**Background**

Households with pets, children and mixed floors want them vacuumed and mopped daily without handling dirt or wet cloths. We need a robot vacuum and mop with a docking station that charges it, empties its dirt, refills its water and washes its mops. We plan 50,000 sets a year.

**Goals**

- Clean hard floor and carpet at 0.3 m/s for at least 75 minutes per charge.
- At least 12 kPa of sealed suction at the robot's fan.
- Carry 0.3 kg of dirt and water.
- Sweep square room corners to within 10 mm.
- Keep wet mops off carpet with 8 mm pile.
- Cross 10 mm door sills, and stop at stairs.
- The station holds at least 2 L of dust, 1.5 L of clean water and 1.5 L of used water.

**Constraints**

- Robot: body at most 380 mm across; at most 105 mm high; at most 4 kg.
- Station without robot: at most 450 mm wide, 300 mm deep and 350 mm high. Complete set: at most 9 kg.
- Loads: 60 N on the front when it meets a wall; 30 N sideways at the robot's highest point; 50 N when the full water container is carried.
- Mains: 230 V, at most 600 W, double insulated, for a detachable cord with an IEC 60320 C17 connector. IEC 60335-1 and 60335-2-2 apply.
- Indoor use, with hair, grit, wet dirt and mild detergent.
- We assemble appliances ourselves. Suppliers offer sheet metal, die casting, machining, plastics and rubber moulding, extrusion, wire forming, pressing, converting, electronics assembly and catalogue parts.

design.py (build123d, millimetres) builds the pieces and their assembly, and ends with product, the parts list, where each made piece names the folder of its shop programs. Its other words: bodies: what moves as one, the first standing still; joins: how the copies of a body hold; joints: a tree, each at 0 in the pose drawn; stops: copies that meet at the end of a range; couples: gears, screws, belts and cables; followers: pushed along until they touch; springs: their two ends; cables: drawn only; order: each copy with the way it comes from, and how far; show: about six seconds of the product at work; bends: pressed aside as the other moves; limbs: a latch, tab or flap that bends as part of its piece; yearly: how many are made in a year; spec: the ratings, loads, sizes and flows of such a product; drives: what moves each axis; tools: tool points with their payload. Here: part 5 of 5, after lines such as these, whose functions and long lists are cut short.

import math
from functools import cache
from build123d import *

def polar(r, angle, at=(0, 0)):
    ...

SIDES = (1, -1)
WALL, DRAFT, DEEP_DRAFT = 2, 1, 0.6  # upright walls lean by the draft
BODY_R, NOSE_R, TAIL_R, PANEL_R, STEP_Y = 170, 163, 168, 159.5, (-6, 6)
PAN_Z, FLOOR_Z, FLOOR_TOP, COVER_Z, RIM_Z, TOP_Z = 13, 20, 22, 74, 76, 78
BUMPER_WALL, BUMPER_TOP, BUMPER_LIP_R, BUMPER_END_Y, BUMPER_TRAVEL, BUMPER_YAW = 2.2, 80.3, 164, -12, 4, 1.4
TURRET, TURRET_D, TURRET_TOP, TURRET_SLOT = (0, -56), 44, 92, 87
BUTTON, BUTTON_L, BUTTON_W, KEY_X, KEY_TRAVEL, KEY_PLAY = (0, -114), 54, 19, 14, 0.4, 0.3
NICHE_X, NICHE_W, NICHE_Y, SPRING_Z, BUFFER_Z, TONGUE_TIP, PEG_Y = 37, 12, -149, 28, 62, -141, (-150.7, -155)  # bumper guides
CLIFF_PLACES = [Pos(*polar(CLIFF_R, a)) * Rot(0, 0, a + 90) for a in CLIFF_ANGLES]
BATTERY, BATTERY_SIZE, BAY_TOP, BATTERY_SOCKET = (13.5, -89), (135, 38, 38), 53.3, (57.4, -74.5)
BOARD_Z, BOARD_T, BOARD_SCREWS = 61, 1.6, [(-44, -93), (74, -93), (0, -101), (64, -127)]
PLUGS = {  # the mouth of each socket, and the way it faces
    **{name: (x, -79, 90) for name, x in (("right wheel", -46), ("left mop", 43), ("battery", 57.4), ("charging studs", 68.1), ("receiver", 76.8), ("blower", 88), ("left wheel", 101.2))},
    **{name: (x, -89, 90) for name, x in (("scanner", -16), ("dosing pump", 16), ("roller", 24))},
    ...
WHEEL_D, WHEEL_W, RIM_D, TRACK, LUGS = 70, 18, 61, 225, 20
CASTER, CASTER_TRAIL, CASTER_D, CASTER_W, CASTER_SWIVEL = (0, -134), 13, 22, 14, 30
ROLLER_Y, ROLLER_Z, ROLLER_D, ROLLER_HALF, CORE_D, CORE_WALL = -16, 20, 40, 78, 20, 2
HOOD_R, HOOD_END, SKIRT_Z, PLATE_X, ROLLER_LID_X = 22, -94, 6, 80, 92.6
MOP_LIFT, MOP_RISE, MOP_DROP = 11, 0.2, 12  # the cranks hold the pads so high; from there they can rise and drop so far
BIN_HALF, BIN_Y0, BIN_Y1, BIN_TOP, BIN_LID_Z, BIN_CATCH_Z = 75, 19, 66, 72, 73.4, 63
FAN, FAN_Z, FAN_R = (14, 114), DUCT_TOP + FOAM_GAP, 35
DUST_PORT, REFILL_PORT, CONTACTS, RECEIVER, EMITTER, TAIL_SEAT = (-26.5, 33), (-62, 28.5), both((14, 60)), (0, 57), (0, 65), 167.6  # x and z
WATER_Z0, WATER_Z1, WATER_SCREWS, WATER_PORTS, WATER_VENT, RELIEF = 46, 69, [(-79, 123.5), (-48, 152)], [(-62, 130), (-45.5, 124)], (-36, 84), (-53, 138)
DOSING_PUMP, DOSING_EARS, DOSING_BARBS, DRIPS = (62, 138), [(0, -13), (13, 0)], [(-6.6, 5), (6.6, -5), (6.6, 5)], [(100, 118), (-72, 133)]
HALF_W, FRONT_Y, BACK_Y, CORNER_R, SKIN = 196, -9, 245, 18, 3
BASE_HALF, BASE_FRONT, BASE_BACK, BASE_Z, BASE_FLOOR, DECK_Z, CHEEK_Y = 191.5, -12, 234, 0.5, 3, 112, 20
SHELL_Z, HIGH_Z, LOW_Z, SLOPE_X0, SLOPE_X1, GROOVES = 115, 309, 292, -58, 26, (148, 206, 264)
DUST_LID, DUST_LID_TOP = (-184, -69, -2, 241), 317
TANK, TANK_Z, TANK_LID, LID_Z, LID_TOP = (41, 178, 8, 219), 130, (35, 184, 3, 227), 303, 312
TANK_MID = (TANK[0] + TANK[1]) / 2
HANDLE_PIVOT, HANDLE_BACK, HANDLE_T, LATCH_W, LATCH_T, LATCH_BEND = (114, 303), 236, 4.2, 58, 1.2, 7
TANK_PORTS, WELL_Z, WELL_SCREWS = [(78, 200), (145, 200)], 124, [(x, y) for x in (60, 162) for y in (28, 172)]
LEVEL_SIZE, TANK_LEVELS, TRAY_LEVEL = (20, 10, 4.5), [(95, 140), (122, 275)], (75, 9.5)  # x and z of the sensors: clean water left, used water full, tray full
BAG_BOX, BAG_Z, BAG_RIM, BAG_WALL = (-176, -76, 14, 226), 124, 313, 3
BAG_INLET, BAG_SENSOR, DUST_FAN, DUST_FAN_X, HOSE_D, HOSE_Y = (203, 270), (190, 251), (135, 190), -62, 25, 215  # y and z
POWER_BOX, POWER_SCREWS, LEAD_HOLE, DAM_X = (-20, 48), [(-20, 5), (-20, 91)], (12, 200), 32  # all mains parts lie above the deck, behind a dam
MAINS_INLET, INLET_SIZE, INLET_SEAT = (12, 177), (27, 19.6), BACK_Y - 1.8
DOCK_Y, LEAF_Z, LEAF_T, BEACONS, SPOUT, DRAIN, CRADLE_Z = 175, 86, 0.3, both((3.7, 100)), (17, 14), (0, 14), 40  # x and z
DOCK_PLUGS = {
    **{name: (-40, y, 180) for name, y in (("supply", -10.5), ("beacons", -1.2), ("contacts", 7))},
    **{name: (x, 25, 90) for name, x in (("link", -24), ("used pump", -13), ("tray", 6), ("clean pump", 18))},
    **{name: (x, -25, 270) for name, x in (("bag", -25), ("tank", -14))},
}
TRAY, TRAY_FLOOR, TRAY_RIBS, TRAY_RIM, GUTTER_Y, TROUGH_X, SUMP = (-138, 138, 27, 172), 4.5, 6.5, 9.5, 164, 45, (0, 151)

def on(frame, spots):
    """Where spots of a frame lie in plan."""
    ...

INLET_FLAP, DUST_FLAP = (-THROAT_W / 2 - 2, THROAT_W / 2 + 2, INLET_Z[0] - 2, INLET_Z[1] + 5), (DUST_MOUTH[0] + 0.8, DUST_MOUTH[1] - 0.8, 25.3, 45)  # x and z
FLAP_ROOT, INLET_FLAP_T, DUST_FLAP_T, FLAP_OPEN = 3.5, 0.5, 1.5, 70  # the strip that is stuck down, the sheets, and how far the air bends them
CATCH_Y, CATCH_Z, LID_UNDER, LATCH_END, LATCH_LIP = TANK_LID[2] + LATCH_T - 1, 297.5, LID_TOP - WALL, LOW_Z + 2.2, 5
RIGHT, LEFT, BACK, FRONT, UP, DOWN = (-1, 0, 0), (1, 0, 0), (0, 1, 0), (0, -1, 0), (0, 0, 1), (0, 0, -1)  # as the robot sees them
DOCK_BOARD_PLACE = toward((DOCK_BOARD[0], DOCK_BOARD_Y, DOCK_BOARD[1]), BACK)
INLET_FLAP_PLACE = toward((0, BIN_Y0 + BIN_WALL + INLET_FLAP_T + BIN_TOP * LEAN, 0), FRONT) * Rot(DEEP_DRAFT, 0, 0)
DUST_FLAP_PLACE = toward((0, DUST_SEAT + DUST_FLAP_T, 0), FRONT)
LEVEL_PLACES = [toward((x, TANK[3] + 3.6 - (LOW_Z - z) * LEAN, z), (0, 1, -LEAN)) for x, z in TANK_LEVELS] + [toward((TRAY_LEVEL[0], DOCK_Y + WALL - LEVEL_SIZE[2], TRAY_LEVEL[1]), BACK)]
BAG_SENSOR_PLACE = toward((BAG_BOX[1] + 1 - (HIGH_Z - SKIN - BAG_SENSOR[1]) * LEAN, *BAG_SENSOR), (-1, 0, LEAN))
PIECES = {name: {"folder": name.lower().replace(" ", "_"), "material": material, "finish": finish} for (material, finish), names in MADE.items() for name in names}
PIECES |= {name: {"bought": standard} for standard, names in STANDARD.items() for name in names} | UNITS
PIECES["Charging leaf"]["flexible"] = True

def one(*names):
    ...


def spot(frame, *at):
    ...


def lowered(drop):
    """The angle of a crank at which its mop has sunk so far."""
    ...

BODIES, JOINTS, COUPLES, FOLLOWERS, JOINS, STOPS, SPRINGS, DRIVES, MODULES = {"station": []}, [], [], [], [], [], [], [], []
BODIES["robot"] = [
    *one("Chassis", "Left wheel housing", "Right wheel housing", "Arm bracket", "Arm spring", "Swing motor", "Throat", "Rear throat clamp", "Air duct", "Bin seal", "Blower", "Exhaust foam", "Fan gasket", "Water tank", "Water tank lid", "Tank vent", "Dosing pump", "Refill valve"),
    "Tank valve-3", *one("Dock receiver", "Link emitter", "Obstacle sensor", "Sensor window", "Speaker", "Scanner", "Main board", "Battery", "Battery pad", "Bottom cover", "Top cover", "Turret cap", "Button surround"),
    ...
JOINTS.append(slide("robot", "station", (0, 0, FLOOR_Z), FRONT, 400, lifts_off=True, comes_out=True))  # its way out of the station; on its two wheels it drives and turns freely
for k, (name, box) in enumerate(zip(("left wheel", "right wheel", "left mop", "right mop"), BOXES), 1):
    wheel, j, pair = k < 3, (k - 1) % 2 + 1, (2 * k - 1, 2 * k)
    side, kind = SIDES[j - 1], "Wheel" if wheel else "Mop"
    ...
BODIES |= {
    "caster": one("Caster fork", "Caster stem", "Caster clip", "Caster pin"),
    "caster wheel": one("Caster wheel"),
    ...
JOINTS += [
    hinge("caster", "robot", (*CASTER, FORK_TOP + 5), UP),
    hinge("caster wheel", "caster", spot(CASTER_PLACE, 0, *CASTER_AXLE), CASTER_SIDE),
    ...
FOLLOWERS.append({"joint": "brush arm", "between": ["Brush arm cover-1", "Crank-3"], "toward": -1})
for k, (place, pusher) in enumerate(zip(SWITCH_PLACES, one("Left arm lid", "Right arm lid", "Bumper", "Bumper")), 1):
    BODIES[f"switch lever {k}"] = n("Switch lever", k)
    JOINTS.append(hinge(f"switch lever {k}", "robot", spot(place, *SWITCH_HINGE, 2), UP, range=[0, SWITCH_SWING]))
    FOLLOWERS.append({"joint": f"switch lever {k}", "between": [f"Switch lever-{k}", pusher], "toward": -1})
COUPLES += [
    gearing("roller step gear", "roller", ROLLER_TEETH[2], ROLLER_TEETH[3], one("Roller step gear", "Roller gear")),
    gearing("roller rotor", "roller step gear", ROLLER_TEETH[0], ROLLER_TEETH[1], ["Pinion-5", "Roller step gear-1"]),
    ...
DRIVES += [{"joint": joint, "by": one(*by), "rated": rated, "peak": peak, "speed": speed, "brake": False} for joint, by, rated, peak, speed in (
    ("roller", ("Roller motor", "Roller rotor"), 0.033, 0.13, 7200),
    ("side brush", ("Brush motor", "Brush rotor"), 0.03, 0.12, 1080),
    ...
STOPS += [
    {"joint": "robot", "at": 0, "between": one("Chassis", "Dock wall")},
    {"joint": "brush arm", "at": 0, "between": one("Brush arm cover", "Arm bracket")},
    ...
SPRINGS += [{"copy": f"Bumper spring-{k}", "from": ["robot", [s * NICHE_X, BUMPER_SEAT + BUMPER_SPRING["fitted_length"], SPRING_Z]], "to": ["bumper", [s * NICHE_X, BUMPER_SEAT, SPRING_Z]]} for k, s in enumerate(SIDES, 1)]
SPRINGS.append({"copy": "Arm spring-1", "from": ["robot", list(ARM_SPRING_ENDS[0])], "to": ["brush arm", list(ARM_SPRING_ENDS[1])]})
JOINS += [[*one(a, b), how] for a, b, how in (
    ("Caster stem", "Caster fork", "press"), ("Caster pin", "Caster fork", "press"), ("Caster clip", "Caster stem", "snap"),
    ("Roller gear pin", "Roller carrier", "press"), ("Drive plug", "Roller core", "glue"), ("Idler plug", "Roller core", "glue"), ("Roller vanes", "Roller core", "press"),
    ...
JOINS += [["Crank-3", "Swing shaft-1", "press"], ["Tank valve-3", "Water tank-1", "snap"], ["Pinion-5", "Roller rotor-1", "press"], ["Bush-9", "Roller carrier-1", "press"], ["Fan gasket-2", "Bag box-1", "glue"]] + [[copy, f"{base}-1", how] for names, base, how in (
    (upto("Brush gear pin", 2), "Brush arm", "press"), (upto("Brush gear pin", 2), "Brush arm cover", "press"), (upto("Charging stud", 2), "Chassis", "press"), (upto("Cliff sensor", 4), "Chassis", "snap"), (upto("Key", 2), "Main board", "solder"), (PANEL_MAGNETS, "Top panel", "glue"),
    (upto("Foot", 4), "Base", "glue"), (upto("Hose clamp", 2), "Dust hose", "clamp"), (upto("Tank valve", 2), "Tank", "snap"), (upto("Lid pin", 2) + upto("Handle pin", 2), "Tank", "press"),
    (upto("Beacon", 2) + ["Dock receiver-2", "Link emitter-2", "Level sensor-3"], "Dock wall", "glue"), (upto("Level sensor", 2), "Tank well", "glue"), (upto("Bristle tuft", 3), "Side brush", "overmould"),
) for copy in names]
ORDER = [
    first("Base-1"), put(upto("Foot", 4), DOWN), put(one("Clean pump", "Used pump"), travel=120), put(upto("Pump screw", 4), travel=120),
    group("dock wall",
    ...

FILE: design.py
def run(d, finish, body, *points, start=None, end=None, last=None):
    """A smooth cable or hose through the points; last: the body that its end moves with."""
    ways = [Vector(b) - Vector(a) for a, b in zip(points, points[1:])]
    ways = [Vector(start or ways[0]), *(a.normalized() + b.normalized() for a, b in zip(ways, ways[1:])), Vector(end or ways[-1])]
    bodies = [body] * (len(points) - 1) + [last or body]
    return {"d": d, "finish": finish, "through": [[name, list(at), list(way.normalized())] for name, at, way in zip(bodies, points, ways)]}


def lead(plug, d, *points, finish="black rubber", **words):
    """From a socket of the main board."""
    x, y, facing = PLUGS[plug]
    return run(d, finish, "robot", (*polar(-5, facing, (x, y)), BOARD_Z + 4), *points, start=(*polar(1, facing), 0), **words)


def dock_lead(plug, d, *points, finish="black rubber", **words):
    """From a socket of the dock board."""
    x, y, facing = DOCK_PLUGS[plug]
    way = polar(1, facing)
    return run(d, finish, "station", spot(DOCK_BOARD_PLACE, *polar(-1, facing, (x, y)), 4), *points, start=(way[0], 0, -way[1]), **words)


def pair(cable):
    """Two wires side by side along a cable's way."""
    shifted = lambda step: [[body, [v + step for v in at], way] for body, at, way in cable["through"]]
    return [{**cable, "finish": finish, "through": shifted(s * 0.3 * cable["d"])} for s, finish in zip(SIDES, (RED, "black rubber"))]


def aft(z):
    """The way to the tail: past the scanner, along the bin's front and down its left side."""
    return [(36, -48, z), (36, 0, z), (46, 10, z), (78, 10, z), (88, 20, z), (89, 56, z)]


def through_deck(x, y):
    """A lead's place in the deck's collar."""
    return LEAD_HOLE[0] + x, LEAD_HOLE[1] + y, DECK_Z + 6


def level_tag(k):
    """Where the lead enters a level sensor."""
    return spot(LEVEL_PLACES[k], 0.2 - LEVEL_SIZE[0] / 2, 0, LEVEL_SIZE[2] / 2)


RED, HOSE, HOSE_END = "red rubber", "clear hose", DOCK_Y + WALL + 1
CLIFF_TOPS = [spot(place, 0, 0, 27.8) for place in CLIFF_PLACES]
BATTERY_LOOP = [(-88, 67), (-74, 70), (-59, 73), (-50.5, 71.5), (-47.5, 66), (-50.5, 60.5), (-59, 59.5), (-67, 61.5), (-72.5, 59.5), (BATTERY_SOCKET[1], BAY_TOP + 1.5)]  # y and z: slack to unplug the pack from below
DOSING_PORTS = [(*at, FLOOR_TOP + 24) for at in on(Pos(*DOSING_PUMP), DOSING_BARBS)]
# Robot. Rails: 14.4 V 5 A from the battery through a fuse and a latching power switch; 5 V 2 A from a step-down converter; 3.3 V 0.8 A from a regulator; 24 V 2 A from the studs to the 16.8 V charger.
#   Wheel motors, swing motor, and the two lift motors in series: a DRV8871 bridge each, with a current limit that spares the teeth; each wheel's six-core lead also carries its encoder (3.3 V).
#   Roller, brush, two mops (14.4 V) and dosing pump (5 V): a 5 A low-side transistor and a diode each, by twisted pairs; a PTC in each motor bears a jam, and the roller's current tells carpet from hard floor.
#   Blower (14.4 V 1.8 A) and scanner (5 V 0.2 A) have their own drivers, and four-core leads with their speed and data lines.
#   Cliff sensors, obstacle sensor, dock receiver, bumper and drop switches: 3.3 V inputs of the controller, which stops all drives on a cliff or a lifted wheel. Link emitter: 3.3 V. Speaker: 5 V amplifier.
# Station. Rails: 230 V 2.7 A from the inlet to the power box, whose relay feeds the fan; 24 V 2 A to the dock board, with the relay's line; 5 V for its controller, the beacons and the sensors.
#   The two pumps and the clean one's valve: a low-side transistor each. Charging leaves: 24 V, switched on once the robot is in.
#   Three level sensors, the bag sensor and the link's receiver: 5 V inputs, by three-core leads. The robot asks for emptying, washing and refilling over the infrared link.
CABLES = [
    *(run(1.6, colour, "robot", *((BATTERY_SOCKET[0] + pin * 4, y, z) for y, z in BATTERY_LOOP), start=BACK, end=DOWN) for pin, colour in ((1, RED), (0, "black rubber"), (-1, "white rubber"))),  # plus, minus, thermistor
    lead("left wheel", 3, (95.5, -68.5, 63), (89.5, -60.5, 56), (87.5, -58.7, 48.3), end=DOWN, last="left wheel arm"),
    lead("right wheel", 3, (-49, -68, 59.5), (-57, -60.5, 47), (-69.5, -59, 35), (-85.3, -59.5, 29.4), end=RIGHT, last="right wheel arm"),
    lead("blower", 2.5, (78.5, -68.5, 65.5), (48.5, -58.5, 66), *aft(66), (78.5, 66, 65.5), (57, 72.5, 67), (41, 81.5, 70), (18.8, 94, 71.2), end=RIGHT),
    *pair(lead("left mop", 1.1, (40, -64, 67), *aft(68.5), (103, 56.5, 71.5), (115.5, 63, 72.9))),
    *pair(lead("left mop", 1.1, (40, -66, 61), *aft(55.5), (100.5, 76, 60), (112, 83.5, 61), (122.5, 91.5, 55), (116.8, 96, 51.5), end=RIGHT)),  # to the lift motor
    *pair(lead("right mop", 1.1, (-65.5, -86.5, 65), (-73, -60, 66), (-83.5, 0, 67.5), (-92.5, 42.5, 68.5), (-100.5, 52.5, 71), (-115.5, 63, 72.9))),
    *pair(lead("right mop", 1.1, (-65.5, -86.5, 62.5), (-72.5, -60, 62), (-83.5, 0, 62.5), (-91.5, 55, 61.5), (-106, 79.5, 62.5), (-123, 91, 56), (-116.8, 96, 51.5), end=LEFT)),  # to the lift motor
    *pair(lead("roller", 1.1, (28.5, -77.5, 63), (34.5, -60.5, 60), (39, -40.5, 60), (47.8, -34.4, 60.9), end=LEFT, last="roller carrier")),
    lead("charging studs", 1.4, (59.5, -67.5, 64), (45.5, -58, 63.5), *aft(63.5), (87.5, 99, 64.5), (74.5, 126.5, 65.5), (56, 151, 69), (44, 157, 68.5), (18, 157, 61.5), (14, 163.4, 60), end=BACK, finish=RED),
    lead("charging studs", 1.4, (60.5, -66.5, 63), (46, -57, 62), *aft(62), (87.5, 99, 62.5), (75, 126.5, 63.5), (57.5, 151.5, 69.5), (44.5, 156, 71), (10.5, 153, 68), (-9.5, 155.5, 61.5), (-14, 163.4, 60), end=BACK),
    lead("receiver", 1.8, (71, -62.5, 63), (45, -54, 61.5), *aft(60), (91.5, 101, 62), (75.5, 129, 66.5), (56.5, 151.5, 72), (45, 157.5, 71.5), (18, 154, 63.5), (4.5, 154.5, 58.5), (RECEIVER[0], 162, RECEIVER[1]), end=BACK),
    *pair(lead("receiver", 1.1, (68.5, -67.5, 67.5), (46, -57.5, 70), *aft(70.8), (86, 99.5, 70), (75.5, 124, 70), (55, 144.5, 71), (30, 149.5, 71.5), (5.5, 152.5, 68.5), (EMITTER[0], 162.1, EMITTER[1]), end=BACK)),  # to the link emitter
    *pair(lead("dosing pump", 1.1, (23, -79, 61.5), (29, -64.5, 58.5), *aft(57.7), (93.5, 78.5, 59.5), (95, 103.5, 60), (75, 122.5, 57.5), (62, 133.2, 56))),
    *pair(lead("swing", 1.1, (-68, -97, 64), (-67, -69, 61.5), (-74.5, -65.5, 57), (-80.3, -73.1, 56), end=FRONT)),
    *pair(lead("brush", 1.1, (-65, -117, 67.5), (-76, -115.5, 71.5), (-83.5, -121, 72), (-81.5, -127.5, 68.9), last="brush arm")),
    lead("scanner", 2.5, (-13.5, -86, 64), (-9.5, -81.5, 62.5), (-4.8, -77.8, 60.5)),
    lead("obstacle", 2, (-8, -144, 60.5), (-8, -148.5, 54), (-8, -150, 45.8), end=DOWN),
    lead("front cliffs", 1.8, (-23.5, -142, 61.5), (-34, -144.5, 51.5), (-50, -144, 39.5), CLIFF_TOPS[1], end=DOWN),
    lead("front cliffs", 1.8, (-16, -142, 61.5), (-5.5, -144.5, 54), (30, -141.5, 46), (51, -143.5, 37), CLIFF_TOPS[0], end=DOWN),
    lead("left cliff", 1.8, (116.5, -97, 61), (126.5, -88.5, 45.5), CLIFF_TOPS[2], end=DOWN),
    lead("right cliff", 1.8, (-38, -142.5, 64.5), (-60.5, -143.5, 63), (-81.5, -137.5, 63), (-103.5, -119, 61.5), (-119, -100.5, 55), (-127.5, -87.5, 41), CLIFF_TOPS[3], end=DOWN),
    *pair(lead("bumper", 1.1, (8, -142, 61.5), (20, -140.5, 50), (34, -135, 35.5), (37, -134, 25.8), end=DOWN)),
    *pair(lead("bumper", 1.1, (-1.5, -141, 62.5), (-12.5, -142, 54.5), (-32.5, -135.5, 37.5), (-37, -134, 25.8), end=DOWN)),
    *pair(lead("left drop", 1.1, (116.5, -87, 65.5), (124, -77, 67), (126.5, -48, 68), (126.8, -41, 60.8), end=DOWN)),
    *pair(lead("right drop", 1.1, (-66, -107.5, 66), (-86, -95.5, 67), (-113, -85.5, 66), (-123.5, -78.5, 67), (-127.5, -68.5, 68.5), (-127, -47.5, 68), (-126.8, -41, 60.8), end=DOWN)),
    *pair(lead("speaker", 1.1, (114.5, -107, 61), (112.5, -105.5, 46.5), (101.5, -105, 32.5), (100, -105, 26.8), end=DOWN)),
    run(4, HOSE, "robot", (REFILL_PORT[0], 145, REFILL_PORT[1]), (-62, 134.5, 32.5), (*WATER_PORTS[0], WATER_Z0 - 3.5), start=FRONT, end=UP),
    run(3, HOSE, "robot", (*WATER_PORTS[1], WATER_Z0 - 6), (-46, 131, 29), (-45, 143, 30.5), (-40.5, 150, 51), (-33, 153, 55.5), (-20.5, 157, 52.5), (6.5, 158, 42.5), (22.5, 156, 52.5), (44, 157.5, 66.5), (54, 153, 63), DOSING_PORTS[0], start=DOWN, end=DOWN),
    run(3, HOSE, "robot", DOSING_PORTS[1], (75.5, 128, 58.5), (91.5, 119.5, 54.5), (*DRIPS[0], FLOOR_TOP + 6), start=UP, end=DOWN),
    run(3, HOSE, "robot", DOSING_PORTS[2], (63, 149, 58.5), (47.5, 156.5, 56.5), (26, 156.5, 38.5), (-1.5, 157, 41), (-24, 150.5, 55.5), (-46, 146.5, 44), (-66.5, 141.5, 42.5), (*DRIPS[1], FLOOR_TOP + 6), start=UP, end=DOWN),
    run(6, HOSE, "station", (*TANK_PORTS[0], DECK_Z - 1), (78, 200, 100), (74.5, 200, 90), (46.5, 202, 61), (50, 204.5, 41), (68, 206, 32), start=DOWN, end=LEFT),
    run(6, HOSE, "station", (68, 199, 20), (37.5, 203.5, 17), (22.5, 194.5, 14.5), (SPOUT[0], HOSE_END, SPOUT[1]), start=RIGHT, end=FRONT),
    run(6, HOSE, "station", (68, 213, 20), (20, 219.5, 12), (-26, 220.5, 11), (-50, 212, 19), (-59.5, 199.5, 26), (REFILL_PORT[0], HOSE_END, REFILL_PORT[1]), start=RIGHT, end=FRONT),
    run(6, HOSE, "station", (DRAIN[0], 183, DRAIN[1]), (-5.5, 204.5, 13.5), (-22, 214, 12), (-68.5, 200, 13.5), (-93, 199, 20), start=BACK, end=RIGHT),
    run(6, HOSE, "station", (-93, 206, 32), (-67.5, 202.5, 42.5), (-42.5, 193.5, 60.5), (-11.5, 194, 66.5), (21.5, 211.5, 64), (112, 215.5, 58.5), (139, 203, 76.5), (145, 200, 100), (*TANK_PORTS[1], DECK_Z - 1), start=LEFT, end=UP),
    run(5, "black rubber", "station", (MAINS_INLET[0], INLET_SEAT - 16.8, MAINS_INLET[1]), (9.5, 200.5, 164), (2.5, 170.5, 140), (-3.5, 130, 133), (-6, 85.8, 140), start=FRONT, end=FRONT),
    run(5, "black rubber", "station", (-8, 85.8, 225), (-8, 99.5, 221), (-8, 114, 211), start=BACK),
    dock_lead("supply", 3.5, (12.5, 190.5, 95.5), through_deck(0, -3), (17, 187, 135), (23, 90.5, 137), (1.8, 68, 140), end=RIGHT),
    dock_lead("tank", 1.8, (47, 188.5, 109), (21, 197, 106.5), through_deck(3.5, 1), (21, 209, 132), (46, 222.5, 138.5), level_tag(0), end=LEFT),
    dock_lead("tank", 1.8, (47.5, 188.5, 108.5), (21.5, 201.5, 107.5), through_deck(1, 3.5), (18.5, 211, 136.5), (36.5, 226, 161.5), (72, 228.5, 248.5), level_tag(1), end=LEFT),
    dock_lead("bag", 1.8, (36.5, 188, 108.5), (16.5, 197, 109.5), through_deck(-3, 2), (4.5, 197, 150), (-6.5, 184.5, 218.5), (-31, 184, 243.5), (-58, 188.5, 250.5), spot(BAG_SENSOR_PLACE, 0, 0, -3.8), end=RIGHT),
    dock_lead("tray", 1.8, (72, 188, 30), (74, 184.5, 14), (TRAY_LEVEL[0], DOCK_Y + WALL - 0.2, TRAY_LEVEL[1]), end=FRONT),
    dock_lead("clean pump", 2.5, (89.5, 190.5, 43), (117.5, 202.5, 44), (128, 206, 38.3)),
    dock_lead("used pump", 2.5, (44.5, 187.5, 43), (9, 187.5, 50), (-30, 186.5, 56), (-119.5, 194, 55), (-150, 206, 38.3), end=DOWN),
    dock_lead("link", 1.8, (34.5, 189, 45.5), (10.5, 192.5, 57.5), (EMITTER[0], DOCK_Y + 5.8, EMITTER[1]), end=FRONT),  # to the receiver
    *pair(dock_lead("link", 1.1, (34.5, 187.5, 46.5), (9.5, 190, 52.5), (RECEIVER[0], DOCK_Y + 5.8, RECEIVER[1]), end=FRONT)),  # to the emitter
    *(cable for x, z in BEACONS for cable in pair(dock_lead("beacons", 1.1, (14, 189, 84), (x + 2, 190, 95), (x, 181.8, z), end=FRONT))),
    *(dock_lead("contacts", 1.4, (16, 190, 74), (x, 187, 86), (x, 180, LEAF_Z + 7), (x, DOCK_Y - 0.1, LEAF_Z + 7), finish=colour, end=FRONT) for (x, _), colour in zip(CONTACTS, (RED, "black rubber"))),
]

ROLL = 360 / (math.pi * WHEEL_D)  # degrees of wheel for a millimetre of travel


def cleaning(travel, turns):
    return {"robot": travel, "left wheel": travel * ROLL, "right wheel": travel * ROLL, "side brush": 360 * turns, "roller": 720 * turns, "left mop": 300 * turns, "right mop": -300 * turns, "caster wheel": travel * ROLL * WHEEL_D / CASTER_D, "scanner": 720 * (turns + 1), "fan": 1080 * turns}


def mops(drop):
    return {"left mop lift": lowered(drop), "right mop lift": lowered(drop)}


product = {
    "name": "Robot vacuum and mop with service station",
    "yearly": 50000,
    "pieces": PIECES,
    "bodies": BODIES,
    "joins": JOINS,
    "joints": JOINTS,
    "stops": STOPS,
    "couples": COUPLES,
    "springs": SPRINGS,
    "drives": DRIVES,
    "limbs": [
        {"name": "inlet flap", "of": "Inlet flap-1", "box": [[INLET_FLAP[0] - 1, INLET_FLAP[2] - 1, -1], [INLET_FLAP[1] + 1, INLET_FLAP[3] - FLAP_ROOT, 2]], "at": spot(INLET_FLAP_PLACE, 0, INLET_FLAP[3] - FLAP_ROOT, 0), "axis": list(LEFT), "range": [0, FLAP_OPEN]},
        {"name": "dust flap", "of": "Dust flap-1", "box": [[DUST_FLAP[0] - 1, DUST_FLAP[2] - 1, -1], [DUST_FLAP[1] + 1, DUST_FLAP[3] - FLAP_ROOT, 2]], "at": spot(DUST_FLAP_PLACE, DUST_PORT[0], DUST_FLAP[3] - FLAP_ROOT, 0), "axis": list(LEFT), "range": [0, FLAP_OPEN]},
        {"name": "latch", "of": "Tank lid-1", "box": [[TANK_MID - LATCH_W / 2 - 0.5, TANK_LID[2] - LATCH_LIP - 1, LOW_Z], [TANK_MID + LATCH_W / 2 + 0.5, TANK_LID[2] + 3, LID_UNDER - 0.5]], "at": [TANK_MID, TANK_LID[2] + 1, LID_UNDER], "axis": list(RIGHT), "range": [0, LATCH_BEND]},
    ],
    "followers": FOLLOWERS,
    "bends": [one("Throat", "Roller carrier"), one("Throat", "Front throat clamp")],
    "cables": CABLES,
    "order": ORDER,
    "tools": [{"on": "Bin-1", "at": [0, 41, 45], "payload_kg": 0.3}],
    "show": [
        {"move": {**cleaning(0, 0.5), **mops(MOP_LIFT - TRAY_RIBS), "station fan": 2160}, "seconds": 0.8, "steady": True},
        {"move": {**cleaning(0, 1), **mops(0), "button": KEY_TRAVEL}, "seconds": 0.6, "steady": True},
        {"move": {**cleaning(400, 2), "button": 0}, "seconds": 2, "steady": True},
        {"move": {**cleaning(400, 3), **mops(MOP_LIFT), "bumper.slide": BUMPER_TRAVEL, "swing crank": 180, "dust lid": 60, "tank handle": 90}, "seconds": 1, "steady": True},
        {"move": {**cleaning(400, 4), **mops(0), "bumper.slide": 0, "swing crank": 0, "tank": 110}, "seconds": 1, "steady": True},
        {"move": {**cleaning(0, 6), "dust lid": 0, "tank": 0, "tank handle": 0}, "seconds": 1.8, "steady": True},
    ],
    "spec": {
        "volts": 230,
        "watts": 600,  # while the station empties the bin; the robot takes 35 W from its battery
        "size": [2 * HALF_W, None, DUST_LID_TOP],
        "grams": 8000,  # an estimate: 3.3 kg of robot and 4.7 kg of station
        "flows": [
            {"of": "air", "in": [0, ROLLER_Y + HOOD_R + 1, 35], "out": [0, BIN_Y0 + 25, 32], "open": {"inlet flap": FLAP_OPEN}, "bore": 10},  # from the roller into the bin
            {"of": "air", "in": [FAN[0], BIN_Y1 - 1, 34], "out": [*FAN, FAN_Z + 1], "bore": 10},  # from the filter into the blower
            {"of": "air", "in": [DUST_PORT[0], BIN_Y1 - 8, DUST_PORT[1]], "out": [BAG_BOX[1] - 15, *BAG_INLET], "open": {"dust flap": FLAP_OPEN}, "bore": 10},  # from the bin into the bag
        ],
        "loads": [
            {"on": "Tank handle-1", "newtons": 50, "way": list(BACK), "at": [TANK_MID, HANDLE_BACK, HANDLE_PIVOT[1]]},  # both halves of the tank full
            {"on": "Bumper-1", "newtons": 60, "way": list(BACK), "at": [0, -BODY_R, BUFFER_Z]},  # a wall met at 0.3 m/s
            {"on": "Turret cap-1", "newtons": 30, "way": list(BACK), "at": [0, TURRET[1] - TURRET_D / 2, TURRET_TOP - 2]},  # furniture that is too low
        ],
    },
}
